Noodle kitchens lose staff at the boiling station, where someone lifts, drains and tips strainer baskets all day over steam. They need a six-axis collaborative robot arm, with a gripper for the baskets and a suction cup for the bowls, that works on the counter beside the cooks without a fence. It runs through both meal services every day, is wiped down wet, and must not drop its load when the power fails.

The basket handles are 25 mm square and capped by a 33 mm square plate. Bowls have at least 70 mm of flat to lift by. The counter offers four M8 threads on a 100 mm circle, 48 V DC, two switched air lines at 6 bar and a vacuum line at 0.6 bar.

The maker is a light machine builder that assembles by hand at benches. Dedicated tooling must pay for itself within two years' output.

| Need | Target or limit |
|---|---|
| Volume | 2,000 a year |
| Works cost | at most €6,500 |
| Payload, tool included | 5 kg, centred up to 75 mm before the tool face |
| Full basket; bowl | 2 kg; 1 kg |
| Reach, shoulder axis to last axis | 886.5 mm |
| Travel of each axis | ±175° |
| Speed | 150°/s for the first three axes, 180°/s for the last three |
| Repeatability | ±0.1 mm |
| Supply off, from rest | holds the payload, sinks at most 30 mm |
| Mass with tool and mounting | at most 32 kg |
| Room on the counter | 230 mm circle, without the cable's plug and the air lines |
| Mean power | 200 W |
| Surroundings | IP54, 0 to 45 °C |
| Tool face | ISO 9409-1-50-4-M6 |
| Safety | ISO 10218-1; one failed stop line must not prevent a stop |

The designer's answer:

**What full stretch asks of the joints**

1. **Shoulder load.** The payload's centre can lie 0.98 m out: 5 x 9.81 x 0.98 = 48 N m. With estimated masses, the arm adds (4.8 x 0.41 + 1.8 x 0.20 + 1.7 x 0.56 + 4.9 x 0.81) x 9.81 = 71 N m. The shoulder must hold about 119 N m.

2. **Wrist load.** The payload lies at most √(102.5² + 169²) = 198 mm from the first wrist axis, which gives 9.7 N m. The last wrist and the tool flange add (1.5 x 0.053 + 0.4 x 0.113) x 9.81 = 1.2 N m, so about 11 N m in all.

**Two joint sizes, three of each**

3. **Layout.** The upper arm is 408 mm and the forearm 376 mm; with the 102.5 mm wrist step they make 886.5 mm. The forearm runs 121.5 mm beside the upper arm, so the 90 and 76 mm tubes pass with 38 mm between them. A single joint size would need fewest tools, but three large wrists add about 10 kg. The mass becomes 37.5 kg and the shoulder load about 197 N m. Six different sizes would triple the joints' tooling. Two sizes serve the cost aim and give 6,000 of each a year.

4. **Gears.** A repeatability of 0.1 mm at 886.5 mm is 0.4 arc minutes. A planetary gear with one arc minute of backlash already moves the tool 0.26 mm. Strain wave gears with built-in crossed roller bearings are bought in sizes 25 and 14. With the flexspline held, the ratios are 121 and 101.

5. **Motors.** Frameless 48 V motors leave the axis hollow. After seal drag and losses, the large one gives (1.8 - 0.24) x 121 x 0.75 - 3 = 139 N m and the small one (0.33 - 0.074) x 101 x 0.65 - 1.2 = 15.6 N m. The reducers set the lasting limits, 133 and 13 N m, with peaks of 207 and 34. At 150°/s the large rotor turns at 25 x 121 = 3,025 rpm.

6. **Rotor and sensing.** Two thin ball bearings carry each rotor. The front one is retained both ways and takes the wave generator's thrust; a wave spring preloads the rear one. One encoder reads the rotor and a 20-bit one the output. Collisions are found from motor current: torque sensors in six joints would work against the cost aim.

**Holding a basket when the power goes**

7. **Brake.** A friction brake on the large rotor must hold 119 / 121 = 1 N m. On faces of 43 mm mean diameter that takes about 90 N of clamping, which its magnet has to overcome. Instead, a small spring lifts a pin between the teeth of a star, and the solenoid works against only 1.4 to 2.5 N. The star slips between bronze washers at 1.4 N m, or 170 N m at the joint: above the held load, below the gear's 207 N m peak. The small one slips at 28 N m.

8. **Stopping.** Two stop lines run to every board. One enables the gate drivers and brake switches; the other is the only supply of gate drivers and solenoids. Either alone takes off the torque and lets the springs lift the pins into the stars.

**Wires that twist, hoses that cannot**

9. **Wires.** Power, CAN and stop lines run from board to board in seven sections. They cross each joint on its axis, in a tube that turns with the output and keeps them off the fast shaft. In the shortest section, 110 mm, 175° of twist lengthens the outer wires by about 0.13%.

10. **Hoses.** Three 6 mm hoses cannot share the wrists' 8 mm bore with a 3.7 mm bundle. They run outside in free loops of 620, 390 and 585 mm, held by split collars.

**Links, foot and steam**

11. **Housings.** Each is a tee in A356, gravity die cast round a sand core and heat treated to T6. Pressure die casting suits neither the cored rooms nor T6, and needs a dearer tool; milling from solid wastes most of the block. The seats for reducer, stator and rear bearing are turned in one chucking.

12. **Upper arm.** The tube is 6061-T6, 90 mm with a 6 mm wall. At the peak, 207,000 x 45 / 1.40 million = 7 MPa. The countersunk screw row removes about a third of the ring at the end, where the nominal stress stays below 20 MPa. Even tripled at a hole's edge, that is under the alloy's fatigue strength of about 95 MPa. Stiffness, not strength, sets the section.

13. **Foot.** The counter's 100 mm bolt circle lies under the foot's 120 mm neck, out of a driver's reach. A 10 mm stainless plate is therefore screwed down first, and the foot is bolted to it on 146 mm.

14. **Sealing.** An X-ring of 2.62 mm fills the 2.2 mm gap at each turning seam. Rubber bands cover the seam screws, plastic covers those of the upper arm tube, and foam gaskets seal the caps.

**Taking a square handle and a bowl**

15. **Gripper.** Flat jaws would leave the handle free to slide sideways; silicone-lined vees centre it by its corners. They open to 76 mm, so the 33 mm plate passes, even across its 47 mm diagonal. A bought cylinder gives 90 N a jaw at 5 bar. That is 64 N on each of four faces, 255 N together. At a friction of 0.4 they hold 100 N against the basket's 20 N.

16. **Cup.** A sprung 62 mm cup, which fits the bowls' 70 mm of flat, stands on a bent stainless bracket beside the gripper. At 0.6 bar its 59 mm inner lip gives 0.06 x 2,734 = 164 N against a 10 N bowl.

**Making 2,000 arms a year**

- Foot, housings, elbow piece: A356, gravity die cast, T6, machined, painted. Housings and elbow piece need sand cores.
- Flanges, tubes, carriers, encoder plates and hubs, shoulder adapter: 6061-T6, turned, most of them then drilled or milled.
- Rotor shafts and brake pins: 42CrMo4, turned, hardened and ground. Clutch nuts: 42CrMo4, turned and milled.
- Brake stars, clutch washers, bearing retainers: blanked from spring steel, phosphor bronze and mild steel.
- Caps and flange covers: PC-ABS; collars and gap rings: acetal; wire clips: PA6. All are moulded, so they need draft and even walls.
- Bands: moulded rubber. Gaskets: die-cut foam.
- Gripper adapter, fingers and blocks: milled 6061-T6. Silicone is moulded into undercut holes in the blocks.
- Mounting plate and cup bracket: laser-cut 304; the bracket has four bends.
- Drive boards and tool board: FR4, reflow soldered.
- Bought: reducers, motors, bearings, encoders, solenoids, seals, connectors, gripper, plunger and cup.

**Building from both ends of each joint**

1. From the mouth: preload washer, stator, the rotor with its carrier, reducer, output flange with seals and tube. The carrier centres the rotor before its magnets reach the stator.
2. From the rim: pin, star and clutch, with the slip set by shim; then encoders, solenoid and board.
3. Screw the plate down and bolt the foot to it. Join the modules and links from there up, threading each wire section and fitting the bands on the way. Each arm flange is bolted to its joint before it goes into the upper tube.
4. Fit wire clips, caps and flange covers; test earth and insulation; calibrate.
5. Add the tool, then the collars and hoses.

For service, a cap comes off by its outside screws. The link wires unplug at the board, and their plug passes the side port.

**Against the brief**

| Target | Verdict |
|---|---|
| 2,000 a year | Not shown: the processes suit this number, but the bench hours for each arm have to be worked out; line time to be tested |
| €6,500 | Not costed; two joint sizes, castings and no torque sensors serve it. Parts, labour and tooling must be costed before release, and each tool's price set against its saving over 4,000 arms |
| 5 kg at 75 mm | Met by calculation for holding: 119 of 133 N m, 11 of 13 N m; fast moves to be tested |
| Basket and bowl | Met by calculation; wet grip and tipping to be tested |
| 886.5 mm reach | Met |
| ±175° | Met by the bare arm's joints. Missed in use: with the tool on, wrist 2 keeps 225° of its 350°, and over this counter the shoulder keeps 190°. Question to the buyer: do these ranges serve the boiling station, or must the tool's layout change and the arm stand higher? A stand widens the shoulder's range, but not to 350°: at 175° the elbow's axis would pass 408 x sin 5° = 36 mm from the base axis, and the elbow would meet the stand |
| Speeds | To be tested; the motors run about 1% over 3,000 rpm |
| ±0.1 mm | To be tested |
| Supply off | Missed by gripper and cup: they keep their hold only while the counter's valves keep air and vacuum on. Before release, both must be made to hold without power. The gripper's closing port needs a check valve that only the opening line releases. A check valve at the cup would also keep the bowl on when it should be set down, so its release has to be worked out too. How long both hold is to be tested. The arm's sinking is to be tested: each rotor turns at most 90° before a tooth meets its pin, about 23 mm in all at the load, and any slip of the clutches at the catch adds to that. Without drag, the shoulder's alone would add 13 x 119 / (170 - 119) = 30 mm and break the limit. The slip must therefore be worked out with measured drag, and if it is too long, the star needs more teeth and a quicker pin |
| 32 kg | Met by estimate, 27.6 kg |
| 230 mm circle | Met, 205 mm across, taken over the socket; the air lines rise 152 mm from the axis, and their first loop hangs outside the circle |
| 200 W | To be tested |
| IP54, 0 to 45 °C | To be tested |
| Tool face | Met in its sizes: four M6 and a 6 mm pin on 50 mm, a 63 mm pilot and a 31.5 mm recess, whose h8 and H7 still have to go into the model's tolerances |
| ISO 10218-1 | To be tested; two stop channels are built in, but not certified. For work without a fence, the contact forces have to be measured with tool and load, and the speeds set to suit |

One weak spot stays open: the wires' life in twist is unproven, as is that of gears and seals through two services a day. The daily moves have to be counted and run on test joints; wires that break early need finer strands or longer sections. Another must go before release. Two hose tails bend on 15 and 11 mm, under the usual 18; a kink can drop a bowl, so they must be laid on 18 mm or more. The place of their tie on the cup bracket and their lengths have to be worked out together, so that they also clear gripper and cup. Travel is limited by software, without hard stops, and the hoses are clear only inside the cell's limits. A safety controller in the cabinet therefore watches the joints' angles, and is set to open both stop lines early enough to halt the arm inside those limits. One controller on each board reads both encoders of its joint, so whether these angles earn a safety rating must be settled before release. How far the arm overruns on its slipping clutches, at full speed and stretch, is to be tested. The model doesn't have the open changes yet: it still has the tight hose tails, a gripper and cup that hold only with air and vacuum on, the present tool layout and arm height, and a tool face without the tolerances of its pilot and recess.

design.py (build123d, millimetres) builds the pieces and their assembly, and ends with product, the parts list, where each made piece names the folder of its shop programs. Its other words: bodies: what moves as one, the first standing still; joins: how the copies of a body hold; joints: a tree, each at 0 in the pose drawn; stops: copies that meet at the end of a range; couples: gears, screws, belts and cables; followers: pushed along until they touch; springs: their two ends; order: each copy with the way it comes from, and how far; show: about six seconds of the product at work; stands: false if it is held, hung or bolted down; mounted: what a wall, door or bench holds; yearly: how many are made in a year; spec: the ratings, loads, sizes and flows of such a product; drives: what moves each axis; tools: tool points with their payload; unit: two parts of one bought reducer or screw; harnesses: wires and cables with their ends, holds and runs, cut to length; tolerances: datums, sizes and fits that matter, by piece. Part 1 of 3:

FILE: design.py
"""Six-axis collaborative arm, 5 kg payload, 886.5 mm reach, with a basket gripper and a suction cup for bowls."""
from collections import namedtuple
from math import acos, cos, degrees, hypot, radians, sin, sqrt, tan
from types import SimpleNamespace

from build123d import *


# ---- Links and pose
SHOULDER_HEIGHT, UPPER_ARM, FOREARM, ELBOW_STEP, TOOL_REACH = 122, 408, 376, 121.5, 94
FOOT_TURN, LEAN, DROP, TOOL_TURN = 202, 10, 21, -25
TRAVEL = 175  # each axis, each way

# ---- Joint modules, as (large, small). z runs along the axis from the output to the cap, x out through the side port.
MODULE = dict(
    name=("Large", "Small"),
    barrel=(119, 77), port=(118, 76), port_face=(68.5, 44.5), pitch=(140.5, 102.5), blend=(2, 5),
    mouth=(-60, -46.5), rim=(60, 27.5), rim_slant=(0, 17),
    cap=(120, 77), cap_top=(83, 59.5), cap_wall=(2.5, 2), cap_edge=(6, 4), cap_well=(9.5, 6.5),
    cavity=(110, 70), port_bore=(85, 56), port_room=(108, 56), port_back=(54, 40), sleeve=(94, 63),  # the cored rooms
    well=(64, 42), guard=(74, 51), pin_boss=(16, 12), window=(8, 8), spot_face=(10, 6.5),  # the ring wall round the brake
    spigot=(108, 68), spigot_length=(9.5, 9), seam_at=(5.5, 5.5), seam_screws=(12, 8), seam_first=(15, 22.5), key_way=(7.5, 0),
    skirt=(115, 74), web=(111, 70), track=(110.6, 69.6), boss=(62, 37), tube_grip=(8, 6), gap_ring=(2, 1.5),
    screw=(4, 3), seam_screw=(12, 8), gear_screw=(35, 25), output_screw=(16, 10), cap_screw=(8, 8),
    gear_face=(-54, -44), gear_length=(34, 23.5), gear=(110, 70), gear_circle=(102, 64), gear_screws=(12, 8),  # sizes 25 and 14
    spline=(85, 50), spline_length=(10, 6), output_circle=(77, 44), output_screws=(16, 8),
    flex=(61.4, 35), race=(88, 52), roller=(3, 2), ratio=(121, 101),
    cam_circle=(36, 18.5), cam_screws=(6, 4), cam_thread=(3, 2), cam_screw=(12, 8),
    carrier_plate=(4, 2.5), carrier_hub=(70, 46), retainer_circle=(62, 38), retainer_screws=(6, 4),
    front_bearing=((45, 55, 6), (25, 32, 4)), rear_bearing=((40, 50, 6), (20, 27, 4)),  # 6709, 6705; 6708, 6704
    preload_gap=(1.2, 1),  # for the rear bearing's wave washer; the stack strays -0.13 to +0.37
    preload_wave=((0.5, 4), (0.3, 3)), clutch_wave=((0.4, 4), (0.3, 3)),  # the wave washers' sheet and number of waves
    snap_ring=((43.9, 48.6), (24.2, 27.8)), tube_bearing=((25, 32, 4), (12, 18, 4)),  # 6705, 6701
    stator=(85, 55), stator_bore=(60, 36), stack=(18, 10), end_turn=(5, 3.5), lead_sleeve=(6, 4),
    shaft_bore=(29, 14), magnet_seat=(48, 26), star_seat=(37, 18), hub_seat=(35, 17),
    tube=(27, 13), tube_bore=(21, 8), tube_end=(25, 12), tube_thread=(24, 11),
    star=(62, 40), star_root=(51, 27), star_tooth=(10, 5), star_sheet=(1.5, 1.2),
    washer=(49, 26), shim=(47, 25), nut=(48, 26), nut_flats=(38, 19),  # the brake's slip clutch
    pin=(8, 6), pin_neck=(2.5, 2), pin_radius=(32.6, 21.3), pin_bore=(7.5, 4.8), solenoid=(14, 11),
    code_ring=(49, 29), code_bore=(40, 20), reader=((21.5, 31.5), (11.5, 20.5)), reader_holes=(29, 18), plate_ways=((60, 315), (30, 290)),
    stud_circle=(99, 58), studs=(4, 3), stud_first=(45, 60), stud_flats=(7, 5), top_stud=(18, 12),
    disc=(108, 68), board_hole=(19, 12), bundle=(4.6, 3.7), notch=(7, 5), bus_notch=(9, 7.5),
    motor_way=(90, 100), brake_way=(180, 140), speed_way=(250, 215), angle_way=(292, 265),  # where the leads rise
    free=(dict(J1=32, J2=39, J3=80, J4=40, J5=55, J6=50, J7=45), dict(J1=23, J2=28, J3=50, J4=36, J5=50, J6=40)),  # the wires' lengths behind these plugs
    sockets=(dict(J1=(32, 0), J2=(23, 318), J3=(45, 119), J4=(42, 180), J5=(42, 250), J6=(42, 292), J7=(21, 268)),  # radius and angle on the board
             dict(J1=(17, 0), J2=(17.5, 303), J3=(23.5, 100), J4=(22.5, 155), J5=(22.5, 215), J6=(22.5, 262))),
)
SEAL, ENCODER_PLATE, READER, BOARD_STUD, BOARD, AIR_GAP, RETAINER, SNAP_RING = 4, 4, 3, 25, 1.6, 1, 1.5, 0.8  # thicknesses
SNAP_GROOVE = 0.9  # DIN 471's width for a ring of that thickness
SEAL_SEAT = 3.5  # the motor's seal stands proud of the carrier, and so clear of the turning snap ring
READER_SPREAD, EAR, EAR_SHEET, PLATE_PILOT, STAR_TEETH = 15, 3.5, 1.5, 1.5, 4
CLUTCH_WASHER, CLUTCH_SHIM, CLUTCH_SPRING = 0.8, 0.3, 1.1  # the shim is picked from 0.1 to 0.5 to set the slip; the spring stays 0.7 from flat
PIN_STROKE, PIN_POCKET, PIN_SPRING, PLUNGER = 2, 3.2, 4.5, 3  # the brake pin's spring lies in a pocket in its foot
PIN_PLAY, PIN_VENT, BRAKE_COIL = 0.05, 2, 80  # in its H7 bore, whose floor is vented so that no air cushions it; the solenoid's ohms
HUB_PITCH, HUB_PILOT, HUB_THREAD, TUBE_THREAD, RELIEF, CODE_RING, TAB = 0.5, 2, 3.2, 3, 1, 2, (4, 1.6)  # nut and hub are centred by a pilot and run onto a shoulder
X_RING, GLAND, GLAND_LEAD = 2.62, 3, 1.2  # the joint seal's section, the length of its room and of the cone that leads it in
DECK_SKIN, CAST_RIB, CAST_ROUND, TIE_HOLE, TIE_BRIDGE, TIE_POST = 1, 8, 2, 3, 2, 6
CREASE = (18.5, 22, 1, 0.5)  # the slanted line round a wrist's barrel: height over the mouth, slant, width, depth
SEAM_KEY, KEY_AT, KEY_DEPTH = (3, 6), 2.5, 3.5  # a dowel in each spigot clocks the seam
BARB, BARB_PLAY, CLIP_WEB, CLIP_SLIT, CLIP_KEY = 0.3, 0.2, 1.5, 3, 1.8  # of the slit bush that snaps into the board
SADDLE, SADDLE_ARC, SADDLE_WALL, TIE_GROOVE = 5.6, 100, 2.2, (2, 4.8, 0.7)  # on that bush; the tie's groove: from, to, depth
CAP_PILOT = 2  # the cap's bosses go so far over the studs
WAVE_PRESS, WAVE_ARC = 0.15, 355  # of the wave springs
GASKET, GASKET_FITTED = 3, 2  # closed-cell foam, thick enough for the 0.3 that the studs' stack strays
PLAY, TIGHT, BOND, LEAD_IN, DRAFT = 0.08, 0.05, 0.06, 0.5, 1  # on diameter: slip, press and bonded fits
SEAM_FIT, PILOT_FIT, LOOSE = 0.03, 0.015, 0.15  # on diameter: the links' spigots, what centres a wave generator or code ring, blanked rings
STRETCH = 0.022  # rubber rings are drawn as moulded, so much under their seats
PITCH = {2: 0.4, 2.5: 0.45, 3: 0.5, 4: 0.7, 5: 0.8, 6: 1, 8: 1.25}
CLEAR = {2: 2.4, 2.5: 2.9, 3: 3.4, 4: 4.5, 5: 5.5, 6: 6.6, 8: 9}
CAP_HEAD = {2: 3.8, 2.5: 4.5, 3: 5.5, 4: 7, 5: 8.5, 6: 10, 8: 13}
KEY = {2: 1.5, 2.5: 2, 3: 2.5, 4: 3, 5: 4, 6: 5, 8: 6}


def stacked(size):
    """One module's sizes, with the levels of its stack worked out from the output toward the cap."""
    m = SimpleNamespace(**{key: pair[size] for key, pair in MODULE.items()})
    m.skirt_end = m.port_face - m.pitch
    m.web_face = m.skirt_end + m.spigot_length + 0.5
    m.boss_face = m.gear_face - SEAL - 1 - m.tube_grip
    m.shaft_nose = m.gear_face + m.spline_length
    m.race_face = m.shaft_nose + 1
    m.cam_seat = m.shaft_nose - m.cam_screw + 2 * m.cam_thread
    m.gear_back = m.gear_face + m.gear_length
    m.shoulder = m.gear_back + m.carrier_plate
    m.seal_floor = m.gear_back + SEAL_SEAT
    m.front_at = m.gear_back + SEAL + 1
    m.carrier_end = m.front_at + m.front_bearing[2]
    m.gland_floor = m.mouth + m.gap_ring + GLAND
    m.core_floor = m.shoulder + 2 * m.screw + 6
    m.stack_at = m.carrier_end + RETAINER + 1 + m.end_turn
    m.stack_end = m.stack_at + m.stack
    m.rear_at = m.stack_end + m.end_turn + 1
    m.rear_end = m.rear_at + m.rear_bearing[2]
    m.rear_floor = m.rear_end + m.preload_gap
    m.deck = m.rear_at + 1.5 * m.rear_bearing[2]
    m.clutch_at = m.deck + 0.5
    m.star_at = m.clutch_at + CLUTCH_WASHER
    m.star_top = m.star_at + m.star_sheet
    m.spring_at = m.star_top + CLUTCH_WASHER
    m.shim_at = m.spring_at + CLUTCH_SPRING
    m.nut_face = m.shim_at + CLUTCH_SHIM
    m.nut_at = m.nut_face + HUB_PILOT
    m.shaft_end = m.nut_at + RELIEF + HUB_THREAD
    m.plate_at = m.shaft_end + 1
    m.ledge = m.plate_at - READER - AIR_GAP - CODE_RING
    m.guard_top = m.plate_at + PLATE_PILOT
    m.plate_top = m.plate_at + ENCODER_PLATE
    m.ring_at = m.plate_top + READER + AIR_GAP
    m.tube_top = m.ring_at + CODE_RING
    m.board_at = m.deck + BOARD_STUD
    m.board_top = m.board_at + BOARD
    m.stud_top = m.board_top + m.top_stud
    m.well_floor = m.stud_top + m.cap_wall
    m.sleeve_radius = (m.stator - m.lead_sleeve) / 2 - 0.2
    m.sleeve_top = m.deck + 2
    m.pin_floor = m.deck - m.pin_bore
    m.pin_tip = m.star_top + 0.7
    m.solenoid_nose = m.pin_tip + PIN_STROKE + 1
    m.ear = m.solenoid / 2 + EAR
    return m


LARGE, SMALL = stacked(0), stacked(1)

# ---- Large cap's ribs, and the bolt ring of the large port
RIBS, RIB_PITCH, RIB_WIDTH, RIB_HEIGHT, RIB_FIELD = 17, 6.2, 3.4, 1, 53
PLAIN_FIELD = (21, 32, 40, 45, 48)  # half widths of the arch over the five middle rows, toward the port
PORT_CIRCLE, PORT_SCREWS, PORT_PILOT, PORT_DOWEL = 98, 12, 3, (45.5, 187.5)
MARK_SCREW_BACK = 4
# ---- Mounting plate and foot
PLATE, PLATE_THICK, FOOT, FOOT_FLANGE, FOOT_CIRCLE, FOOT_SEAT = 180, 10, 172, 20, 146, 17
COUNTER_CIRCLE, FOOT_RECESS, FOOT_RECESS_DEPTH, EARTH_AT = 100, 126, 10, (52, 50)
BOSS_WIDTH, BOSS_TOP, BOSS_FACE, BOSS_ROUND, BOSS_DRAFT, BOSS_BREAK = 42, 40, 82, 3, 2, 0.4  # the inlet's boss stays within the flange's rim
INLET_HEIGHT, INLET_BORE, INLET_HOLES, INLET_DEPTH, INSERT_AT, INSERT_HOLES = 23, 20, 22.6, 12, 34, 4  # M23 socket with a 28 mm flange
FOOT_TOP = SHOULDER_HEIGHT + LARGE.skirt_end
# ---- Upper arm
UPPER_TUBE, UPPER_WALL = 90, 6
ARM_FLANGE, ARM_FLANGE_THICK, ARM_NECK = 112, 8, 12
ARM_SEAM = SimpleNamespace(skirt=UPPER_TUBE, spigot=80, spigot_length=36, port_bore=66, screw=5, seam_screw=12,
                           seam_at=10, seam_screws=12, seam_first=15, key_way=0)  # the tube is screwed to its flanges under the covers
COVER_HEIGHT, COVER_SKIRT, COVER_WALL, COVER_SCREW_AT, COVER_SCREW_WAYS, COVER_SCREW_SEAT = 30, 15, 2.2, 51.8, (15, 75), 11
COVER_WELL, COVER_BOSS = 5.4, 7.8
UPPER_LENGTH = UPPER_ARM - 2 * (LARGE.port_face + ARM_NECK)
# ---- Forearm
ELBOW_FACE, FORE_WALL, NARROW_BAND, BAND_GROOVE = 65, 5, 8, 74
ELBOW_AXIS = ELBOW_STEP + LARGE.skirt_end
ELBOW_HEIGHT, ELBOW_CROWN, ELBOW_WALL, ELBOW_SPIGOT = 96, 42, 5, 30
FORE_LENGTH = FOREARM - ELBOW_FACE - SMALL.port_face
# ---- Tool flange, ISO 9409-1-50-4-M6; z = 0 is the tool face
TOOL_PILOT, TOOL_PILOT_LENGTH, TOOL_RECESS, TOOL_RECESS_DEPTH, TOOL_CIRCLE, TOOL_PIN = 63, 6, 31.5, 6, 50, 6
TOOL_BACK, TOOL_SOCKET_AT, TOOL_SOCKET_SEAT = -TOOL_REACH - SMALL.skirt_end, -23, 36.5
TOOL_LEDGE, TOOL_FLOOR, TOOL_WELL, TOOL_BOARD, TOOL_BOARD_CIRCLE = -17, -13, 41, 54, 47
TOOL_SOCKETS = dict(J1=(0, 0), J2=(12, 180))
# ---- Hose collars: tube, reach of the lug and of its eye, places along the link, turn of the lug about it
UPPER_COLLAR = SimpleNamespace(tube=UPPER_TUBE, lug=70, eye=60.5, at=(151, 250), turn=220)
FORE_COLLAR = SimpleNamespace(tube=SMALL.port, lug=71, eye=61.5, at=110, turn=12)
COLLAR_WIDTH, COLLAR_WALL, COLLAR_GAP, COLLAR_SEAT, COLLAR_SOLID, LUG_WIDTH, EYE = 12, 8.5, 1, 7, 19, 20, 12.5  # three hoses are 12.9 across
# ---- Gripper (after the MHF2-16D2) and cup; x is up, y toward the air ports, z away from the tool face
GRIPPER = (52, 142, 33)
ADAPTER, ADAPTER_WIDTH, ADAPTER_PILOT, ADAPTER_SEAT, GRIPPER_HOLES = 12, 54, 4, 5, (36, 110)
RAIL, RAIL_DEPTH, JAW_LENGTH, JAW_PROUD, JAW_STROKE = 20, 9, 30, 3, 32
AIR_PORTS, AIR_PORT_AT, ELBOW_LEAN, FITTING_RISE, AIR_REACH, VACUUM_REACH = (9, -16), 13, 30, 9, 21, 16
FINGER_WIDTH, FINGER_FOOT, FINGER_ARM, FINGER_LENGTH, FINGER_HOLES = 20, 6, 6, 60, (5, 14)
FINGER_RIB, FINGER_RIB_ROUND, FINGER_RIB_PITCH, FINGER_RIB_ENDS, FINGER_FLUTE = 3, 1, 12, (8, 59.5), (4, 0.6)  # two round-topped ribs, and a flute from screw to screw
BLOCK_LENGTH, BLOCK_THICK, BLOCK_DOWN, BLOCK_UP, BLOCK_VEE, BLOCK_HOLES, PAD = 46, 18, 22, 10, 9, 27, 13
PEG_HOLE, PEG_DEPTH, UNDERCUT, UNDERCUT_HEIGHT = 6.5, 5, 8, 2.5  # the pad is moulded into undercut holes
LINING, VEE_RELIEF, LINING_SQUEEZE = 3.5, 3, 0.2  # it runs down the vee as a lining, with a relief for the handle's corner
HANDLE, HANDLE_WALL, HANDLE_LENGTH, HANDLE_PLATE, HANDLE_TOP = 25, 1.5, 80, 33, 29  # a basket's square handle, and the plate that caps it over the pads
JAW_OPEN = HANDLE / sqrt(2) - LINING_SQUEEZE - BLOCK_VEE + BLOCK_THICK + FINGER_ARM - JAW_LENGTH  # the jaws are shut on it
BRACKET_HEIGHT, BRACKET_SPAN, BRACKET_WIDTH, BRACKET_WALL, BRACKET_BEND = 46, 68, 23, 2.5, 2.5  # a bridge of bent strip
BRACKET_LENGTH, BRACKET_HOLES, BRACKET_CORNER, STEM_HOLE = 106, 92, 3, 14.5  # over its feet
STEM, STEM_SLEEVE, STEM_THREAD, STEM_ROD, STEM_TOP, STEM_STROKE = 14, 24, 9, 8, 73, 20  # the stroke ends with the vacuum elbow just over the gripper
STEM_HEAD, STEM_PORT = (11, 16), (20, 13)
HOLDER, HOLDER_HEIGHT, CUP, CUP_HEIGHT = 44, 12, 62, 17
HOLDER_NECK, HOLDER_HEAD = (36, 3), (40, 5.5)  # diameter and top: the cup's bead snaps under the head
GLAND_AT, GLAND_HEIGHT, HOSE, AIRWAY = (150, 23), 26, 6, 2.5

# ---- Frames
X, Y, Z = Vector(1, 0, 0), Vector(0, 1, 0), Vector(0, 0, 1)
ON_BASE = (Align.CENTER, Align.CENTER, Align.MIN)


def polar(radius, angle, z=0):
    return Vector(radius * cos(radians(angle)), radius * sin(radians(angle)), z)


def circle_of(diameter, count, z=0, first=0):
    return [polar(diameter / 2, first + 360 * k / count, z) for k in range(count)]


def frame(origin, x, z):
    return Location(Plane(origin, x_dir=x, z_dir=z))


UP_ARM, OUT_ARM, OUT_TOOL = Z.rotate(Axis.Y, -LEAN), X.rotate(Axis.Y, DROP), polar(1, TOOL_TURN)
WAIST = Z * (PLATE_THICK + SHOULDER_HEIGHT)
SHOULDER = WAIST - Y * LARGE.pitch
ELBOW = SHOULDER + UP_ARM * UPPER_ARM
FORE_ROOT = ELBOW + Y * ELBOW_STEP
WRIST_1 = FORE_ROOT + OUT_ARM * FOREARM
WRIST_2 = WRIST_1 - Y * SMALL.pitch
WRIST_3 = WRIST_2 - Z * SMALL.pitch
AXES = [  # centre, way to the cap, way to the port, zero mark of the output
    (WAIST, Z, -Y, polar(1, FOOT_TURN)), (SHOULDER, -Y, UP_ARM, Z), (ELBOW, -Y, -UP_ARM, OUT_ARM),
    (WRIST_1, Y, -OUT_ARM, Z), (WRIST_2, Z, Y, -OUT_TOOL), (WRIST_3, -OUT_TOOL, Z, Z)]
CASES = [frame(centre, port, cap) for centre, cap, port, mark in AXES]
OUTPUTS = [frame(centre, mark, cap) for centre, cap, port, mark in AXES]
LARGE.cases, LARGE.outputs, SMALL.cases, SMALL.outputs = CASES[:3], OUTPUTS[:3], CASES[3:], OUTPUTS[3:]
LARGE.port_at, SMALL.port_at = (frame(X * m.port_face, Z, X) for m in (LARGE, SMALL))
PORTS = [case * LARGE.port_at for case in LARGE.cases]
UPPER_AT = PORTS[1] * Pos(0, 0, ARM_NECK)
PLATE_AT = Rot(0, 0, FOOT_TURN)
FOOT_AT = PLATE_AT * Pos(0, 0, PLATE_THICK)
INLET = frame((BOSS_FACE, 0, INLET_HEIGHT), Z, X)
ELBOW_AT = OUTPUTS[2] * frame(Z * LARGE.skirt_end, X, -Z)
ELBOW_PORT = frame((ELBOW_FACE, 0, ELBOW_AXIS), Z, X)
FORE_AT = ELBOW_AT * ELBOW_PORT
TOOL_AT = frame(WRIST_3 + OUT_TOOL * TOOL_REACH, Z, OUT_TOOL)
GRIPPER_AT = TOOL_AT * Pos(0, 0, ADAPTER)
JAWS = [GRIPPER_AT * Rot(0, 0, turn) * Pos(0, JAW_OPEN, GRIPPER[2] + JAW_PROUD) for turn in (0, 180)]
BLOCKS = [jaw * frame((0, JAW_LENGTH - FINGER_ARM, FINGER_LENGTH - BLOCK_LENGTH / 2), Z * side, X * side) for jaw, side in zip(JAWS, (1, -1))]
HANDLE_AT = GRIPPER_AT * frame((HANDLE_TOP, 0, GRIPPER[2] + JAW_PROUD + FINGER_LENGTH - BLOCK_LENGTH / 2), Y + Z, X)
BRACKET_AT = TOOL_AT * frame((ADAPTER_WIDTH / 2, 0, ADAPTER / 2), Z, X)
STEM_AT = BRACKET_AT * Pos(0, 0, BRACKET_HEIGHT)
FITTINGS = [*(GRIPPER_AT * frame((x, GRIPPER[1] / 2, AIR_PORT_AT), X.rotate(Axis.Y, ELBOW_LEAN), Y) for x in AIR_PORTS),
            STEM_AT * frame((STEM_PORT[1], 0, -STEM_PORT[0]), -Y, X)]
UPPER_COLLAR.places = [frame(SHOULDER + UP_ARM * s, -Y, UP_ARM) * Rot(0, 0, UPPER_COLLAR.turn) for s in UPPER_COLLAR.at]
FORE_COLLAR.places = [frame(FORE_ROOT + OUT_ARM * FORE_COLLAR.at, OUT_ARM.cross(Y), OUT_ARM * side) * Rot(0, 0, -FORE_COLLAR.turn * side)
                      * Pos(0, 0, COLLAR_WIDTH / 2 + 0.1) for side in (-1, 1)]  # a pair, back to back

# ---- Features
# A row of like holes: mouths, the way in, drill, depth; then tap and its depth, counterbore (d, depth), countersink, reamed or not.
Holes = namedtuple("Holes", "spots ways d depth tap tap_depth well sink ream", defaults=(0, 0, None, 0, False))


def drilled(spots, way, d, depth, **more):
    return Holes(spots, way if isinstance(way, list) else [way] * len(spots), d, depth, **more)


def tapped(spots, way, size, depth, through=False):
    return drilled(spots, way, round(size - PITCH[size], 2), depth + (0 if through else 3 * PITCH[size]), tap=size, tap_depth=depth)


def spot(place, point):
    return (place * Pos(point)).position


def heading(place, way):
    return spot(place, way) - place.position


def moved(place, row):
    return row._replace(spots=[spot(place, p) for p in row.spots], ways=[heading(place, w) for w in row.ways])


def seats(row, lift=0):
    """Where the screws of a row sit: z points out of the hole."""
    return [Location(Plane(p - w * lift, z_dir=-w)) for p, w in zip(row.spots, row.ways)]


def chamfered(corners):
    """A closed outline; a corner (u, v, c) is broken by a chamfer c."""
    points = []
    for before, corner, after in zip(corners[-1:] + corners[:-1], corners, corners[1:] + corners[:1]):
        here = Vector(corner[:2])
        ends = [here + (Vector(other[:2]) - here).normalized() * corner[2] for other in (before, after)] if corner[2:] else [here]
        points += [(p.X, p.Y) for p in ends]
    return points


def half_section(profile, rounds=()):
    """Half section of a round piece from (diameter, z) corners; rounds: (diameter, z, radius) of corners that are filleted."""
    with BuildSketch(Plane.XZ) as sketch:
        Polygon(*chamfered([(d / 2, *rest) for d, *rest in profile]), align=None)
        for d, z, radius in rounds:
            fillet(sketch.vertices().sort_by_distance((d / 2, z, 0))[0], radius)
    return sketch.sketch


def ring(bore, outside, start, end):
    return [(bore, start), (outside, start), (outside, end), (bore, end)]


def drill(*rows):
    """Cuts rows of holes in the piece that is being built."""
    for row in rows:
        steps = [(row.d, -row.depth)]
        if row.tap:
            steps = [(row.tap, -row.tap_depth)] + ([(row.d, -row.tap_depth), *steps] if row.depth > row.tap_depth else [])
        if row.well:
            steps = [(row.well[0], -row.well[1]), (steps[0][0], -row.well[1]), *steps]
        if row.sink:
            steps = [(row.sink, 0), (row.d, (row.d - row.sink) / 2), *steps]
        cutter = revolve(half_section([(0, 0.3), (steps[0][0], 0.3), *steps, (0, steps[-1][1])]), Axis.Z, mode=Mode.PRIVATE)
        with Locations(*seats(row)):
            add(cutter, mode=Mode.SUBTRACT)


def turned(profile, *rows):
    with BuildPart() as piece:
        revolve(half_section(profile), Axis.Z)
        drill(*rows)
    return piece.part


def seam_holes(m, z, skirt=None):
    """Countersunk holes round a skirt, under its band."""
    return drilled(circle_of((skirt or m.skirt) - 0.2, m.seam_screws, z, m.seam_first), circle_of(-2, m.seam_screws, 0, m.seam_first),
                   CLEAR[m.screw], (m.skirt - m.spigot) / 2 + 0.5, sink=2.24 * m.screw)


def seam_threads(m, z):
    """Their threads in the spigot."""
    return tapped(circle_of(m.spigot, m.seam_screws, z, m.seam_first), circle_of(-2, m.seam_screws, 0, m.seam_first),
                  m.screw, (m.spigot - m.port_bore) / 2 + 0.5, through=True)


def seam_key(m, z=0):
    """The hole of the dowel that clocks a seam, in a spigot whose root is at z."""
    return drilled([polar(m.spigot / 2, m.key_way, z + KEY_AT)], polar(-1, m.key_way), SEAM_KEY[0], KEY_DEPTH, ream=True)


def key_notch(m):
    """Its notch, in a skirt or tube that ends at z = 0."""
    with BuildPart() as notch:
        with BuildSketch(Plane(polar(m.spigot / 2 - 1, m.key_way), Z, polar(1, m.key_way))):
            SlotCenterToCenter(2 * KEY_AT + 1, SEAM_KEY[0] + BOND)
        extrude(amount=8)
    return notch.part


def spigot_profile(m, length=None):
    top = length or m.spigot_length
    return [(m.port_bore, 0), (m.spigot - SEAM_FIT, 0), (m.spigot - SEAM_FIT, top, 0.8), (m.port_bore, top)]


# ---- Joint module: made pieces
def housing_bore(m):
    """The seats of seal, reducer, stator and rear bearing, which are turned from the mouth in one chucking."""
    bearing, past_track = m.rear_bearing[1], LEAD_IN + max(m.track - m.gear, 0) / 2
    return [(m.skirt + GLAND_LEAD, m.mouth), (m.skirt, m.mouth + GLAND_LEAD), (m.skirt, m.gland_floor), (m.gear, m.gland_floor, past_track),
            (m.gear, m.shoulder), (m.stator, m.shoulder, 1), (m.stator, m.stack_end), (m.stator - 2, m.stack_end), (m.stator - 2, m.rear_at),
            (bearing, m.rear_at, LEAD_IN), (bearing, m.rear_floor), (bearing - 4, m.rear_floor), (bearing - 4, m.deck)]


def port_ring(z=0):
    return circle_of(PORT_CIRCLE, PORT_SCREWS, z)


def gear_ring(m, z):
    return circle_of(m.gear_circle, m.gear_screws, z, 180 / m.gear_screws)


def stud_ring(m, z=0):
    return circle_of(m.stud_circle, m.studs, z, m.stud_first)


def solenoid_ears(m, z=0):
    return [Vector(m.pin_radius, side * m.ear, z).rotate(Axis.Z, m.brake_way) for side in (-1, 1)]


def plate_ring(m, z, ears=0):
    """The encoder plate's screws; two of them hold the solenoid too."""
    return [*solenoid_ears(m, z + ears), *(polar(hypot(m.pin_radius, m.ear), way, z) for way in m.plate_ways)]


def housing_holes(m):
    rows = dict(reducer=tapped(gear_ring(m, m.shoulder), Z, m.screw, 2 * m.screw + 1.5),
                seats=drilled(stud_ring(m, m.deck + 4), -Z, m.spot_face, 4), studs=tapped(stud_ring(m, m.deck), -Z, m.screw, 7.5),
                plate=tapped(plate_ring(m, m.guard_top), -Z, 2, 7),
                solenoid=drilled([polar(m.pin_radius, m.brake_way, m.guard_top)], -Z, m.pin_boss + 1, m.guard_top - m.solenoid_nose + 1),
                pin=drilled([polar(m.pin_radius, m.brake_way, m.solenoid_nose - 1)], -Z, m.pin, m.solenoid_nose - 1 - m.pin_floor, ream=True),
                vent=drilled([polar(m.pin_radius, m.brake_way, m.pin_floor)], -Z, PIN_VENT, m.pin_floor - m.rear_at),
                leads=drilled([polar(m.sleeve_radius, m.motor_way, m.guard_top)], -Z, m.lead_sleeve + 2, m.guard_top - m.stack_end))
    if m is SMALL:
        return rows | dict(seam=moved(m.port_at, seam_threads(m, m.seam_at)), key=moved(m.port_at, seam_key(m)))
    return rows | dict(port=moved(m.port_at, tapped(port_ring(), -Z, 4, 9.5)),
                       dowel=moved(m.port_at, drilled([polar(*PORT_DOWEL)], -Z, 3, 5, ream=True)),
                       mark=tapped([Vector(m.port_face - MARK_SCREW_BACK, 0, m.port / 2)], -Z, 3, 5))


def slanted(z, slant):
    return Plane((0, 0, z), x_dir=X.rotate(Axis.Y, -slant), z_dir=Z.rotate(Axis.Y, -slant))


def rim_plane(m, lift=0):
    return slanted(m.rim, m.rim_slant).offset(lift)


def housing_room(m, stock=0):
    """What the core leaves open: the room under the cap, the side port and, in the large housing, the ribbed groove round the stator."""
    skin, wall = m.deck + DECK_SKIN, m.guard_top + stock
    groove = m.core_floor if m is LARGE else skin
    with BuildPart() as room:
        revolve(half_section(ring(0, m.cavity, groove, m.cap_top), [(m.cavity, groove, CAST_ROUND)] * (m is LARGE)), Axis.Z)
        with BuildSketch(Plane.YZ):
            Circle(m.port_room / 2)
        extrude(amount=m.port_back)
        with BuildSketch(Plane.YZ):
            Circle(m.port_bore / 2 - 1.5 * (m is LARGE))
        extrude(amount=m.cap_top)
        revolve(half_section([(0, m.mouth), (m.barrel, m.mouth), (m.barrel, m.core_floor), (m.sleeve, m.core_floor), (m.sleeve, skin), (m.guard, skin),
                              (m.guard, wall), (0, wall)],
                             [(m.sleeve, m.core_floor, CAST_ROUND), (m.sleeve, skin, CAST_ROUND), (m.guard, skin, CAST_ROUND)]).rotate(Axis.Z, 180),
                Axis.Z, mode=Mode.SUBTRACT)
        with Locations(polar(m.pin_radius, m.brake_way, m.deck)):
            Cylinder(m.pin_boss / 2, wall - m.deck, align=ON_BASE, mode=Mode.SUBTRACT)
        if m is LARGE:
            with BuildSketch(Plane.XY.offset(m.core_floor)):
                with PolarLocations(m.barrel / 2, m.studs, m.stud_first):
                    Rectangle(m.barrel - m.stator + 2, CAST_RIB)
            extrude(amount=skin - m.core_floor, mode=Mode.SUBTRACT)
    return room.part


def housing_shell(m, stock=0):
    """The tee's outside; stock lies on mouth, rim and port."""
    with BuildPart() as shell:
        Cylinder(m.barrel / 2, 2 * m.cap_top + 2 * stock, rotation=(0, 0, 180))
        with BuildSketch(Plane.YZ):
            Circle(m.port / 2)
        extrude(amount=m.port_face + stock)
        fillet(shell.edges().filter_by(GeomType.BSPLINE), m.blend)
        split(bisect_by=rim_plane(m, stock), keep=Keep.BOTTOM)
        split(bisect_by=Plane.XY.offset(m.mouth - stock), keep=Keep.TOP)
        if m is SMALL:
            height, slant, width, depth = CREASE
            with BuildSketch(slanted(m.mouth + height, slant)):
                Circle(m.barrel)
            line = extrude(amount=width / 2, both=True, mode=Mode.PRIVATE)
            spared = [turned(ring(0, m.barrel - 2 * depth, m.mouth, 0)), m.port_at * turned(ring(0, m.port + m.blend, -m.port_face, m.barrel))]
            add(line - spared, mode=Mode.SUBTRACT)
            revolve(half_section(ring(0, m.stud_circle, m.deck, m.guard_top + stock)), Axis.Z)  # the brake's wall stands over the low side of the rim
    return shell.part


def housing(m):
    with BuildPart() as piece:
        add(housing_shell(m))
        if m is SMALL:
            add(m.port_at * turned(spigot_profile(m)))
        add(housing_room(m), mode=Mode.SUBTRACT)
        revolve(half_section([(0, m.mouth - 1), (m.barrel, m.mouth - 1), (m.barrel, m.mouth), *housing_bore(m), (m.well, m.deck),
                              (m.well, m.guard_top, 0.3), (m.guard, m.guard_top), (0, m.guard_top + 1)]), Axis.Z, mode=Mode.SUBTRACT)
        with Locations(frame(polar(m.well / 2, m.speed_way, m.plate_at - READER - 1), polar(1, m.speed_way), Z)):  # for the motor encoder's lead
            Box(m.guard - m.well + 2, m.window, READER + PLATE_PILOT + 2, align=ON_BASE, mode=Mode.SUBTRACT)
        if m is LARGE:
            drill(drilled([X * m.port_face], -X, m.port_bore, PORT_PILOT + 2, sink=m.port_bore + 2 * LEAD_IN))
        drill(*housing_holes(m).values())
    return piece.part


def output_flange_profile(m):
    seal, rim, step = m.front_bearing[1], m.gear_face + 3, m.mouth - 0.5
    cone = [(m.gear - 2, m.gland_floor + GLAND_LEAD), (m.gear - 2, rim, LEAD_IN)] if m is LARGE else [(m.gear - 2, rim)]  # leads the joint seal onto its track
    return [(m.tube_end, m.boss_face, LEAD_IN), (m.boss, m.boss_face, LEAD_IN), (m.boss, m.web_face), (m.spigot, m.web_face),
            (m.spigot, m.skirt_end, 0.3), (m.skirt, m.skirt_end), (m.skirt, step), (m.web, step), (m.web, step + m.gap_ring),
            (m.track, step + m.gap_ring + 0.4), (m.track, m.gland_floor), *cone, (m.spline, rim, LEAD_IN), (m.spline, m.gear_face),
            (seal, m.gear_face, LEAD_IN), (seal, m.gear_face - SEAL), (seal - 4, m.gear_face - SEAL), (seal - 4, m.gear_face - SEAL - 1),
            (m.tube_end, m.gear_face - SEAL - 1, 0.3)]


def output_flange_holes(m):
    return dict(spline=drilled(circle_of(m.output_circle, m.output_screws, m.web_face), Z, CLEAR[m.screw], m.gear_face - m.web_face),
                seam=seam_holes(m, m.skirt_end + m.seam_at))


def output_flange(m):
    with BuildPart() as piece:
        revolve(half_section(output_flange_profile(m)), Axis.Z)
        with Locations(frame(polar(m.skirt / 2, m.key_way, m.skirt_end), polar(1, m.key_way), Z)):  # the notch for the seam's dowel
            Box(m.skirt - m.spigot + 2, SEAM_KEY[0] + BOND, KEY_AT + 2, align=ON_BASE, mode=Mode.SUBTRACT)
        drill(*output_flange_holes(m).values())
    return piece.part


def cable_tube_profile(m):
    seat, shoulder, journal, neck = m.tube_end + TIGHT, m.boss_face + m.tube_grip, m.tube_end - PILOT_FIT, m.tube_top - TUBE_THREAD - RELIEF
    return [(m.tube_bore, m.boss_face, LEAD_IN), (seat, m.boss_face, 0.3), (seat, shoulder), (m.tube, shoulder), (m.tube, m.plate_at), (journal, m.plate_at),
            (journal, neck - LEAD_IN), (m.tube_thread, neck), (m.tube_thread, m.tube_top, 0.3), (m.tube_bore, m.tube_top, LEAD_IN)]


def encoder_hub_profile(m, bore):
    nose, body, seat, neck = m.tube_end + 1.8, m.code_bore + 2, m.code_bore - BOND / 2, m.tube_top - TUBE_THREAD
    return [(m.tube_end, m.plate_top, 0.3), (nose, m.plate_top), (nose, m.plate_top + 0.5), (body, m.plate_top + 0.5, 0.3), (body, m.ring_at),
            (seat, m.ring_at), (seat, m.tube_top, 0.3), (bore, m.tube_top), (bore, neck), (m.tube_end, neck)]


def encoder_hub_holes(m):
    """For a pin spanner."""
    return drilled(circle_of((m.tube_thread + m.code_bore) / 2, 2, m.tube_top), -Z, 2, 2.5)


def encoder_hub(m):
    """Carries the output's code ring, and clamps the bearing on the cable tube."""
    return turned(encoder_hub_profile(m, m.tube_thread), encoder_hub_holes(m))


def journals(m, stock=0):
    """The ground seats, k5, as (diameter, from, to); the motor's seal runs on the first."""
    over = 0.01 + stock
    return [(m.front_bearing[0] + over, m.shaft_nose, m.carrier_end - RELIEF), (m.rear_bearing[0] + over, m.rear_at + RELIEF, m.clutch_at)]


def rotor_shaft_grooves(m):
    """The snap ring's groove and the run-outs for wheel and threading tool, as (diameter, from, width)."""
    return [(m.snap_ring[0], m.front_at - SNAP_GROOVE, SNAP_GROOVE), (m.front_bearing[0] - 0.4, m.carrier_end - RELIEF, RELIEF),
            (m.rear_bearing[0] - 0.4, m.rear_at, RELIEF), (m.hub_seat - 0.8, m.nut_at, RELIEF)]


def rotor_shaft_profile(m, stock=0):
    (front, *_), (rear, *_) = journals(m, stock)
    magnets = m.magnet_seat - BOND
    collar, abutment, star, hub = m.magnet_seat + 1.5, m.rear_bearing[0] + 2.5, m.star_seat - PILOT_FIT, m.hub_seat
    return [(m.shaft_bore, m.shaft_nose), (front, m.shaft_nose, LEAD_IN + stock / 2), (front, m.carrier_end), (collar, m.carrier_end),
            (collar, m.stack_at), (magnets, m.stack_at), (magnets, m.rear_at - 1, LEAD_IN), (abutment, m.rear_at - 1),
            (abutment, m.rear_at), (rear, m.rear_at), (rear, m.clutch_at, 0.3 + stock / 2), (star, m.clutch_at), (star, m.nut_at),
            (hub, m.nut_at), (hub, m.shaft_end, 0.3), (m.shaft_bore, m.shaft_end)]


def rotor_shaft_holes(m):
    return tapped(circle_of(m.cam_circle, m.cam_screws, m.shaft_nose), Z, m.cam_thread, 2 * m.cam_thread + 1)


def rotor_shaft(m):
    with BuildPart() as piece:
        revolve(half_section(rotor_shaft_profile(m)), Axis.Z)
        for d, z, width in rotor_shaft_grooves(m):
            revolve(half_section(ring(d, d + 2, z, z + width)), Axis.Z, mode=Mode.SUBTRACT)
        with Locations(Z * m.clutch_at):  # the slots for the clutch washers' tabs
            Box(m.stator, TAB[0], m.shaft_end, align=ON_BASE, mode=Mode.SUBTRACT)
        drill(rotor_shaft_holes(m))
    return piece.part


def clutch_nut_profile(m, bore):
    seat = m.code_bore - BOND / 2
    return [(m.star_seat, m.nut_face, 0.2), (m.nut, m.nut_face, 0.3), (m.nut, m.ledge, 0.3), (seat, m.ledge), (seat, m.shaft_end, 0.3),
            (bore, m.shaft_end), (bore, m.nut_at), (m.star_seat, m.nut_at)]


def clutch_nut(m):
    """Runs onto its shoulder over the clutch's spring, and carries the motor's code ring."""
    with BuildPart() as piece:
        revolve(half_section(clutch_nut_profile(m, m.hub_seat)), Axis.Z)
        with Locations(*((0, side * (m.nut_flats + m.nut) / 2, m.ledge + CODE_RING) for side in (-1, 1))):
            Box(m.nut, m.nut, m.nut, align=ON_BASE, mode=Mode.SUBTRACT)
    return piece.part


def clutch_washer(m):
    """Turns with the shaft. The star lies between two, pressed with 130 or 50 N at a dry friction of 0.25. The shim sets its slip on a torque gauge
    to 1.4 or 0.28 N m within 10%: 170 or 28 N m at the joint."""
    with BuildPart() as piece:
        with BuildSketch():
            Circle(m.washer / 2)
            Circle((m.star_seat + LOOSE) / 2, mode=Mode.SUBTRACT)
            with PolarLocations(m.star_seat / 2, 2):
                RectangleRounded(2 * TAB[1], TAB[0] - LOOSE, 0.5)
        extrude(amount=CLUTCH_WASHER)
    return piece.part


def bearing_carrier_profile(m):  # the hub ends 0.1 short, so that the retainer clamps the bearing
    seat, pilot, end = m.front_bearing[1], m.gear - PILOT_FIT, m.carrier_end - 0.1
    return [(seat, m.gear_back, 0.3), (pilot, m.gear_back, 0.3), (pilot, m.shoulder, LEAD_IN), (m.carrier_hub, m.shoulder),
            (m.carrier_hub, end, LEAD_IN), (seat, end, 0.3), (seat, m.front_at), (seat - 2.5, m.front_at),
            (seat - 2.5, m.seal_floor), (seat, m.seal_floor)]


def retainer_ring(m, z):
    return circle_of(m.retainer_circle, m.retainer_screws, z)


def bearing_carrier_holes(m):
    return dict(reducer=drilled(gear_ring(m, m.gear_back), Z, CLEAR[m.screw], m.carrier_plate), retainer=tapped(retainer_ring(m, m.carrier_end - 0.1), -Z, 2, 5.5))


def bearing_retainer_holes(m):
    return drilled(retainer_ring(m, RETAINER), -Z, CLEAR[2], RETAINER, sink=4.5)


def bearing_retainer(m):
    """Makes the front bearing the locating one, which takes the wave generator's thrust both ways."""
    return turned(ring(m.front_bearing[1] - 2.5, m.carrier_hub, 0, RETAINER), bearing_retainer_holes(m))


def brake_star(m):
    """At full speed a gap is open for 3.2 ms; the spring lifts the pin through the whole sheet in 2.5 ms (small: 2.0)."""
    with BuildPart() as piece:
        with BuildSketch() as outline:
            Circle(m.star_root / 2)
            with PolarLocations(m.star / 2, STAR_TEETH):
                Rectangle(m.star / 2, m.star_tooth)
            Circle(m.star / 2, mode=Mode.INTERSECT)
            fillet([v for v in outline.vertices() if abs(v.Y) > 0.1], 0.6)
            Circle((m.star_seat + LOOSE) / 2, mode=Mode.SUBTRACT)
        extrude(amount=m.star_sheet)
    return piece.part


def brake_pin_profile(m, stock=0):
    """z = 0 is the floor of its bore. It is drawn pushed down, with its neck beside the star: the brake is off."""
    land, top, tip = m.pin - PIN_PLAY + stock, m.star_at - 0.5 - m.pin_floor, m.pin_tip - m.pin_floor
    return [(0, PIN_SPRING), (PIN_POCKET, PIN_SPRING), (PIN_POCKET, 0.3), (land, 0.3, 0.3 + stock / 2), (land, top, 0.2 + stock / 2),
            (m.pin_neck, top), (m.pin_neck, tip, 0.2), (0, tip)]


def reader_ring(m, way, z=0):
    return [polar(m.reader_holes, way + side * READER_SPREAD, z) for side in (-1, 1)]


def encoder_plate_profile(m):
    bore, pilot = m.tube_bearing[1], m.well - PILOT_FIT
    return [(bore, 0, 0.3), (pilot, 0, 0.3), (pilot, PLATE_PILOT), (m.guard, PLATE_PILOT), (m.guard, ENCODER_PLATE, 0.3), (bore, ENCODER_PLATE, 0.3)]


def encoder_plate_holes(m):
    top = ENCODER_PLATE
    return dict(readers=tapped(reader_ring(m, m.speed_way, top) + reader_ring(m, m.angle_way, top), -Z, 2, top, through=True),
                screws=drilled(plate_ring(m, top), -Z, 2.2, top))


def encoder_plate_notches(m):
    """For the solenoid and the motor's leads, as (middle, diameter)."""
    return [(polar(m.pin_radius, m.brake_way), m.solenoid + 0.2), (polar(m.sleeve_radius, m.motor_way), m.lead_sleeve + 3)]


def encoder_plate(m):
    """Is piloted in the housing, and holds both readers and the cable tube's bearing."""
    with BuildPart() as piece:
        revolve(half_section(encoder_plate_profile(m)), Axis.Z)
        for middle, d in encoder_plate_notches(m):
            with Locations(middle):
                Cylinder(d / 2, ENCODER_PLATE, align=ON_BASE, mode=Mode.SUBTRACT)
        drill(*encoder_plate_holes(m).values())
    return piece.part


def barbed(hole, sheet):
    """The outside of a bush that snaps into a hole, from its tip up to its flange."""
    catch = -sheet - BARB_PLAY
    return [(hole - 0.6, catch - 1.4), (hole + 2 * BARB, catch - 0.3), (hole + 2 * BARB, catch), (hole, catch), (hole, 0)]


def tie_hole(m):
    """For the post to which the bus is tied over its notch."""
    return X * (m.disc / 2 - m.bus_notch - TIE_BRIDGE - TIE_HOLE / 2)


def drive_board(m):
    """A disc with a notch for each rising lead; the bus's plug passes the one at the port."""
    with BuildPart() as piece:
        with BuildSketch() as outline:
            Circle(m.disc / 2)
            with Locations(X * m.disc / 2):
                Circle(m.bus_notch, mode=Mode.SUBTRACT)
            with Locations(polar(m.disc / 2, m.motor_way), *(polar(m.disc / 2 + 2, way) for way in (m.brake_way, m.speed_way, m.angle_way))):
                Circle(m.notch, mode=Mode.SUBTRACT)
            fillet([v for v in outline.vertices() if abs(Vector(v).length - m.disc / 2) < 0.01], 1.5)
            with Locations(*stud_ring(m)):
                Circle(m.screw / 2 + 0.15, mode=Mode.SUBTRACT)
            with Locations(tie_hole(m)):
                Circle(TIE_HOLE / 2, mode=Mode.SUBTRACT)
            Circle(m.board_hole / 2, mode=Mode.SUBTRACT)
            with Locations(-X * m.board_hole / 2):  # for the wire clip's key
                Circle((CLIP_KEY + LOOSE) / 2, mode=Mode.SUBTRACT)
        extrude(amount=BOARD)
    return piece.part


def saddle_sector(profile):
    return revolve(half_section(profile).rotate(Axis.Z, 90 - SADDLE_ARC / 2), Axis.Z, SADDLE_ARC)


def wire_clip(m):
    """A slit bush, keyed into the board's middle. A cable tie binds the sleeved bus to its saddle, on the axis and clear of the slit."""
    seat, outside, back, (start, end, depth) = m.board_hole, barbed(m.board_hole, BOARD), m.bundle + 2 * SADDLE_WALL, TIE_GROOVE
    with BuildPart() as piece:
        revolve(half_section([(seat - 2.6, outside[0][1]), *outside, (seat + 2, 0), (seat + 2, CLIP_WEB), (m.bundle + 2, CLIP_WEB),
                              (m.bundle + 2, 0, 0.4), (seat - 2.8, 0)]), Axis.Z)
        Box(seat, CLIP_SLIT, 10, align=(Align.MIN, Align.CENTER, Align.CENTER), mode=Mode.SUBTRACT)
        with BuildSketch(Plane(-X * seat / 2)):
            Circle(CLIP_KEY / 2)
        extrude(amount=-BOARD - BARB_PLAY)
        saddle_sector([(m.bundle, 0, 0.4), (back, 0), (back, start), (back - 2 * depth, start), (back - 2 * depth, end), (back, end),
                       (back, SADDLE), (m.bundle + 0.2, SADDLE, 0.4)])
    return piece.part


def gap_ring_profile(m):  # it backs the joint seal
    return [(m.web + 0.4, 0, 0.3), (m.skirt - 0.4, 0), (m.skirt - 0.5, m.gap_ring, 0.3), (m.web + 0.5, m.gap_ring)]


def band_profile(m):
    width, bore = m.mouth - m.skirt_end - 0.3, round(m.skirt * (1 - STRETCH), 1)
    return [(bore, 0), (m.barrel, 0, 0.4), (m.barrel, width, 0.4), (bore, width)]


def cap_gasket(m):
    """Is cut from self-adhesive foam, and stuck to the rim while the module lies on the bench."""
    stretch = 1 / cos(radians(m.rim_slant))
    with BuildPart() as piece:
        with BuildSketch():
            Ellipse(m.barrel / 2 * stretch, m.barrel / 2)
            Ellipse(m.cavity / 2 * stretch, m.cavity / 2, mode=Mode.SUBTRACT)
        extrude(amount=GASKET)
    return piece.part


def cap_dome(m, inset):
    """The cap's drafted cup as a solid, inset from its skin."""
    low, top = m.rim - 15, m.cap_top - inset
    across = lambda z: m.cap - 2 * inset - 2 * (z - m.rim) * tan(radians(DRAFT))
    with BuildPart() as dome:
        revolve(half_section([(0, low), (across(low), low), (across(top), top), (0, top)], [(across(top), top, m.cap_edge - inset)]), Axis.Z)
    return dome.part


def cap_ribs():
    """Ribs across the link's direction, as (x, from y, to y); they stop at the screws and at the plain field in the middle."""
    ribs, screw, keep = [], stud_ring(LARGE)[0], LARGE.cap_well / 2 + 2.5
    for k in range(RIBS):
        x, row = (k - RIBS // 2) * RIB_PITCH, k - (RIBS - len(PLAIN_FIELD)) // 2
        end, beside = sqrt((RIB_FIELD - RIB_WIDTH / 2) ** 2 - x ** 2) + RIB_WIDTH / 2, abs(abs(x) - screw.X)
        if beside < keep:
            end = min(end, screw.Y - sqrt(keep ** 2 - beside ** 2))
        ribs += [(x, PLAIN_FIELD[row], end), (x, -end, -PLAIN_FIELD[row])] if 0 <= row < len(PLAIN_FIELD) else [(x, -end, end)]
    return ribs

def cap(m):
    with BuildPart() as room:
        add(cap_dome(m, m.cap_wall))
        with Locations(*stud_ring(m, m.stud_top - CAP_PILOT)):
            Cone(m.cap_well / 2 + 1.3, m.cap_well / 2 + 1.6, 10, align=ON_BASE, mode=Mode.SUBTRACT)
    with BuildPart() as piece:
        add(cap_dome(m, 0))
        split(bisect_by=rim_plane(m, GASKET_FITTED), keep=Keep.TOP)
        if m is SMALL:  # bead round the slanted rim
            with BuildSketch(rim_plane(m, GASKET_FITTED)):
                Ellipse((m.cap / 2 + 2.5) / cos(radians(m.rim_slant)), m.cap / 2 + 2.5)
            with BuildSketch(Pos(0, 0, 2.6) * rim_plane(m, GASKET_FITTED).location):
                Ellipse((m.cap / 2 + 2.45) / cos(radians(m.rim_slant)), m.cap / 2 + 2.45)
            with BuildSketch(Pos(0, 0, 4.6) * rim_plane(m, GASKET_FITTED).location):
                Ellipse((m.cap / 2 - 1) / cos(radians(m.rim_slant)), m.cap / 2 - 1)
            loft(ruled=True)
        else:
            with BuildSketch(Plane.XY.offset(m.cap_top)):
                for x, start, end in cap_ribs():
                    with Locations((x, (start + end) / 2)):
                        SlotOverall(end - start, RIB_WIDTH, rotation=90)
            extrude(amount=RIB_HEIGHT, taper=30)
        add(room.part, mode=Mode.SUBTRACT)
        with Locations(*stud_ring(m, m.well_floor)):
            Cone(m.cap_well / 2 - 0.2, m.cap_well / 2 + 0.2, 10, align=ON_BASE, mode=Mode.SUBTRACT)
            Cylinder(CLEAR[m.screw] / 2, 10, mode=Mode.SUBTRACT)
        corner = m.stud_flats / sqrt(3)
        with Locations(*stud_ring(m, m.stud_top - CAP_PILOT)):  # the studs centre the cap before it meets its gasket
            Cone(corner + 0.5, corner + 0.2, CAP_PILOT, align=ON_BASE, mode=Mode.SUBTRACT)
    return piece.part


def make_large_housing():
    return housing(LARGE)


def make_small_housing():
    return housing(SMALL)


def make_large_output_flange():
    return output_flange(LARGE)


def make_small_output_flange():
    return output_flange(SMALL)


def make_large_cable_tube():
    return turned(cable_tube_profile(LARGE))


def make_small_cable_tube():
    return turned(cable_tube_profile(SMALL))


def make_large_rotor_shaft():
    return rotor_shaft(LARGE)


def make_small_rotor_shaft():
    return rotor_shaft(SMALL)


def make_large_clutch_nut():
    return clutch_nut(LARGE)


def make_small_clutch_nut():
    return clutch_nut(SMALL)


def make_large_bearing_carrier():
    return turned(bearing_carrier_profile(LARGE), *bearing_carrier_holes(LARGE).values())


def make_small_bearing_carrier():
    return turned(bearing_carrier_profile(SMALL), *bearing_carrier_holes(SMALL).values())


def make_large_brake_star():
    return brake_star(LARGE)


def make_small_brake_star():
    return brake_star(SMALL)


def make_large_encoder_plate():
    return encoder_plate(LARGE)


def make_small_encoder_plate():
    return encoder_plate(SMALL)


def make_large_bearing_retainer():
    return bearing_retainer(LARGE)


def make_small_bearing_retainer():
    return bearing_retainer(SMALL)


def make_large_clutch_washer():
    return clutch_washer(LARGE)


def make_small_clutch_washer():
    return clutch_washer(SMALL)


def make_large_brake_pin():
    return turned(brake_pin_profile(LARGE))


def make_small_brake_pin():
    return turned(brake_pin_profile(SMALL))


def make_large_encoder_hub():
    return encoder_hub(LARGE)


def make_small_encoder_hub():
    return encoder_hub(SMALL)


def make_large_drive_board():
    return drive_board(LARGE)


def make_small_drive_board():
    return drive_board(SMALL)


def make_large_wire_clip():
    return wire_clip(LARGE)


def make_small_wire_clip():
    return wire_clip(SMALL)


def make_large_gap_ring():
    return turned(gap_ring_profile(LARGE))


def make_small_gap_ring():
    return turned(gap_ring_profile(SMALL))


def make_large_seam_band():
    return turned(band_profile(LARGE))


def make_small_seam_band():
    return turned(band_profile(SMALL))


def make_large_cap_gasket():
    return cap_gasket(LARGE)


def make_small_cap_gasket():
    return cap_gasket(SMALL)


def make_large_cap():
    return cap(LARGE)


def make_small_cap():
    return cap(SMALL)


# ---- Base
def foot_bolts(z):
    return circle_of(FOOT_CIRCLE, 4, z, 45)


def foot_dowels(z):
    return circle_of(FOOT_CIRCLE, 2, z, 90)


def mounting_plate_holes():
    return dict(foot=tapped(foot_bolts(PLATE_THICK), -Z, 8, PLATE_THICK, through=True),
                dowels=drilled(foot_dowels(PLATE_THICK), -Z, 6, PLATE_THICK, ream=True),
                counter=drilled(circle_of(COUNTER_CIRCLE, 4, PLATE_THICK), -Z, CLEAR[8], PLATE_THICK, sink=18))


def make_mounting_plate():
    return turned(ring(0, PLATE, 0, PLATE_THICK), *mounting_plate_holes().values())


def inlet_ring(z=0):
    return circle_of(INLET_HOLES * sqrt(2), 4, z, 45)


def foot_holes():
    return dict(bolts=drilled(foot_bolts(FOOT_FLANGE), -Z, CLEAR[8], FOOT_FLANGE, well=(15, FOOT_FLANGE - FOOT_SEAT)),
                dowels=drilled(foot_dowels(0), Z, 6.1, 8, ream=True),
                earth=tapped([polar(*EARTH_AT, FOOT_RECESS_DEPTH)], Z, 4, 9),
                inlet=moved(INLET, tapped(inlet_ring(), -Z, 3, 7)),
                seam=seam_threads(LARGE, FOOT_TOP + LARGE.seam_at), key=seam_key(LARGE, FOOT_TOP))


def foot_body(sole=0, face=BOSS_FACE):
    """The foot's cast outside: flange, neck and the boss of the inlet; sole is the stock under it."""
    neck, edge = LARGE.port + 2, FOOT - 1.5
    with BuildPart() as body:
        with BuildSketch(Plane.YZ) as boss:
            with Locations((0, -sole)):
                Trapezoid(BOSS_WIDTH + 2 * sole * tan(radians(BOSS_DRAFT)), BOSS_TOP + sole, 90 - BOSS_DRAFT, align=(Align.CENTER, Align.MIN))
            fillet(boss.vertices().group_by(Axis.Y)[-1], BOSS_ROUND)
        extrude(amount=face)
        chamfer([e for e in body.edges().group_by(Axis.X)[-1] if e.center().Z > 1], BOSS_BREAK)
        revolve(half_section([(0, -sole), (FOOT, -sole), (edge, FOOT_FLANGE), (neck, FOOT_FLANGE), (LARGE.port, FOOT_TOP), (0, FOOT_TOP)],
                        [(edge, FOOT_FLANGE, 2), (neck, FOOT_FLANGE, 4)]), Axis.Z)
        split(bisect_by=Plane.YZ.offset(face), keep=Keep.BOTTOM)
    return body.part


def make_foot():
    with BuildPart() as piece:
        add(foot_body())
        add(Pos(0, 0, FOOT_TOP) * turned(spigot_profile(LARGE)))
        Cylinder(LARGE.port_bore / 2, FOOT_TOP, align=ON_BASE, mode=Mode.SUBTRACT)
        Cylinder(FOOT_RECESS / 2, FOOT_RECESS_DEPTH, align=ON_BASE, mode=Mode.SUBTRACT)
        with BuildSketch(Plane(INLET)):
            Circle(INLET_BORE / 2)
        extrude(amount=-BOSS_FACE, mode=Mode.SUBTRACT)
        drill(*foot_holes().values())
    return piece.part


# ---- Shoulder and upper arm
def shoulder_adapter_profile():
    pilot, top = LARGE.port_bore - PLAY, LARGE.spigot_length
    return [(pilot - 6, -PORT_PILOT, LEAD_IN), (pilot, -PORT_PILOT, LEAD_IN), (pilot, 0), (LARGE.spigot - SEAM_FIT, 0, 0.3),
            (LARGE.spigot - SEAM_FIT, top, 0.8), (LARGE.port_bore, top, LEAD_IN), (LARGE.port_bore, 2), (pilot - 6, 2, LEAD_IN)]


def shoulder_adapter_holes():
    top = LARGE.spigot_length
    return dict(port=drilled(port_ring(top), -Z, CLEAR[4], top, well=(7.5, top - 4)),
                dowel=drilled([polar(*PORT_DOWEL, top)], -Z, 3.2, top), seam=seam_threads(LARGE, LARGE.seam_at), key=seam_key(LARGE))


def make_shoulder_adapter():
    return turned(shoulder_adapter_profile(), *shoulder_adapter_holes().values())


def arm_flange_profile():
    pilot, spigot, bore, top = LARGE.port_bore - PLAY, ARM_SEAM.spigot - SEAM_FIT, ARM_SEAM.port_bore, ARM_NECK + ARM_SEAM.spigot_length
    return [(bore, -PORT_PILOT, 1), (pilot, -PORT_PILOT, LEAD_IN), (pilot, 0), (ARM_FLANGE, 0, LEAD_IN), (ARM_FLANGE, ARM_FLANGE_THICK, LEAD_IN),
            (UPPER_TUBE, ARM_FLANGE_THICK), (UPPER_TUBE, ARM_NECK, 0.3), (spigot, ARM_NECK), (spigot, top, 1), (bore, top, 1)]


def arm_flange_holes():
    return dict(port=drilled(port_ring(), Z, CLEAR[4], ARM_FLANGE_THICK), dowel=drilled([polar(*PORT_DOWEL)], Z, 3.2, 4),
                covers=tapped([p * side for p in cover_screws() for side in (1, -1)], Z, 2.5, ARM_FLANGE_THICK, through=True),
                seam=seam_threads(ARM_SEAM, ARM_NECK + ARM_SEAM.seam_at), key=seam_key(ARM_SEAM, ARM_NECK))


def make_arm_flange():
    return turned(arm_flange_profile(), *arm_flange_holes().values())


UPPER_SEAMS = (ARM_SEAM.seam_at, UPPER_LENGTH - ARM_SEAM.seam_at)


def tube_ends(length):
    return [Location(), frame(Z * length, X, -Z)]


def upper_tube_profile():
    bore, seat, depth = UPPER_TUBE - 2 * UPPER_WALL, ARM_SEAM.spigot, ARM_SEAM.spigot_length + 1
    return [(seat, 0, LEAD_IN), (UPPER_TUBE, 0, 0.3), (UPPER_TUBE, UPPER_LENGTH, 0.3), (seat, UPPER_LENGTH, LEAD_IN),
            (seat, UPPER_LENGTH - depth), (bore, UPPER_LENGTH - depth), (bore, depth), (seat, depth)]


def make_upper_tube():
    """Its two notches are cut in one setting, and set the elbow's axis parallel to the shoulder's."""
    with BuildPart() as piece:
        revolve(half_section(upper_tube_profile()), Axis.Z)
        add([end * key_notch(ARM_SEAM) for end in tube_ends(UPPER_LENGTH)], mode=Mode.SUBTRACT)
        drill(*(seam_holes(ARM_SEAM, z) for z in UPPER_SEAMS))
    return piece.part


COVER_SPLIT = Plane(Y * 0.1, X, Y.rotate(Axis.X, -0.6))


def cover_screws(z=0):
    return [polar(COVER_SCREW_AT, angle, z) for way in COVER_SCREW_WAYS for angle in (way, 180 - way)]


def cover_bell(inset):
    """The flange cover's bell as a solid, inset from its skin."""
    wide, narrow = LARGE.port - 2 * inset, UPPER_TUBE + 0.6 + 2 * (COVER_WALL - inset)
    knee, neck = COVER_SKIRT - inset / 2, COVER_HEIGHT - 2 - inset / 3
    waist = wide - 0.6 - 0.4 * inset  # inside, the skirt has 3 degrees of draft
    with BuildPart() as bell:
        revolve(half_section([(0, 0), (wide, 0), (waist, knee), (narrow + 0.1, neck), (narrow, COVER_HEIGHT), (0, COVER_HEIGHT)],
                        [(waist, knee, 14 - inset)]).rotate(Axis.Z, -90), Axis.Z)
    return bell.part
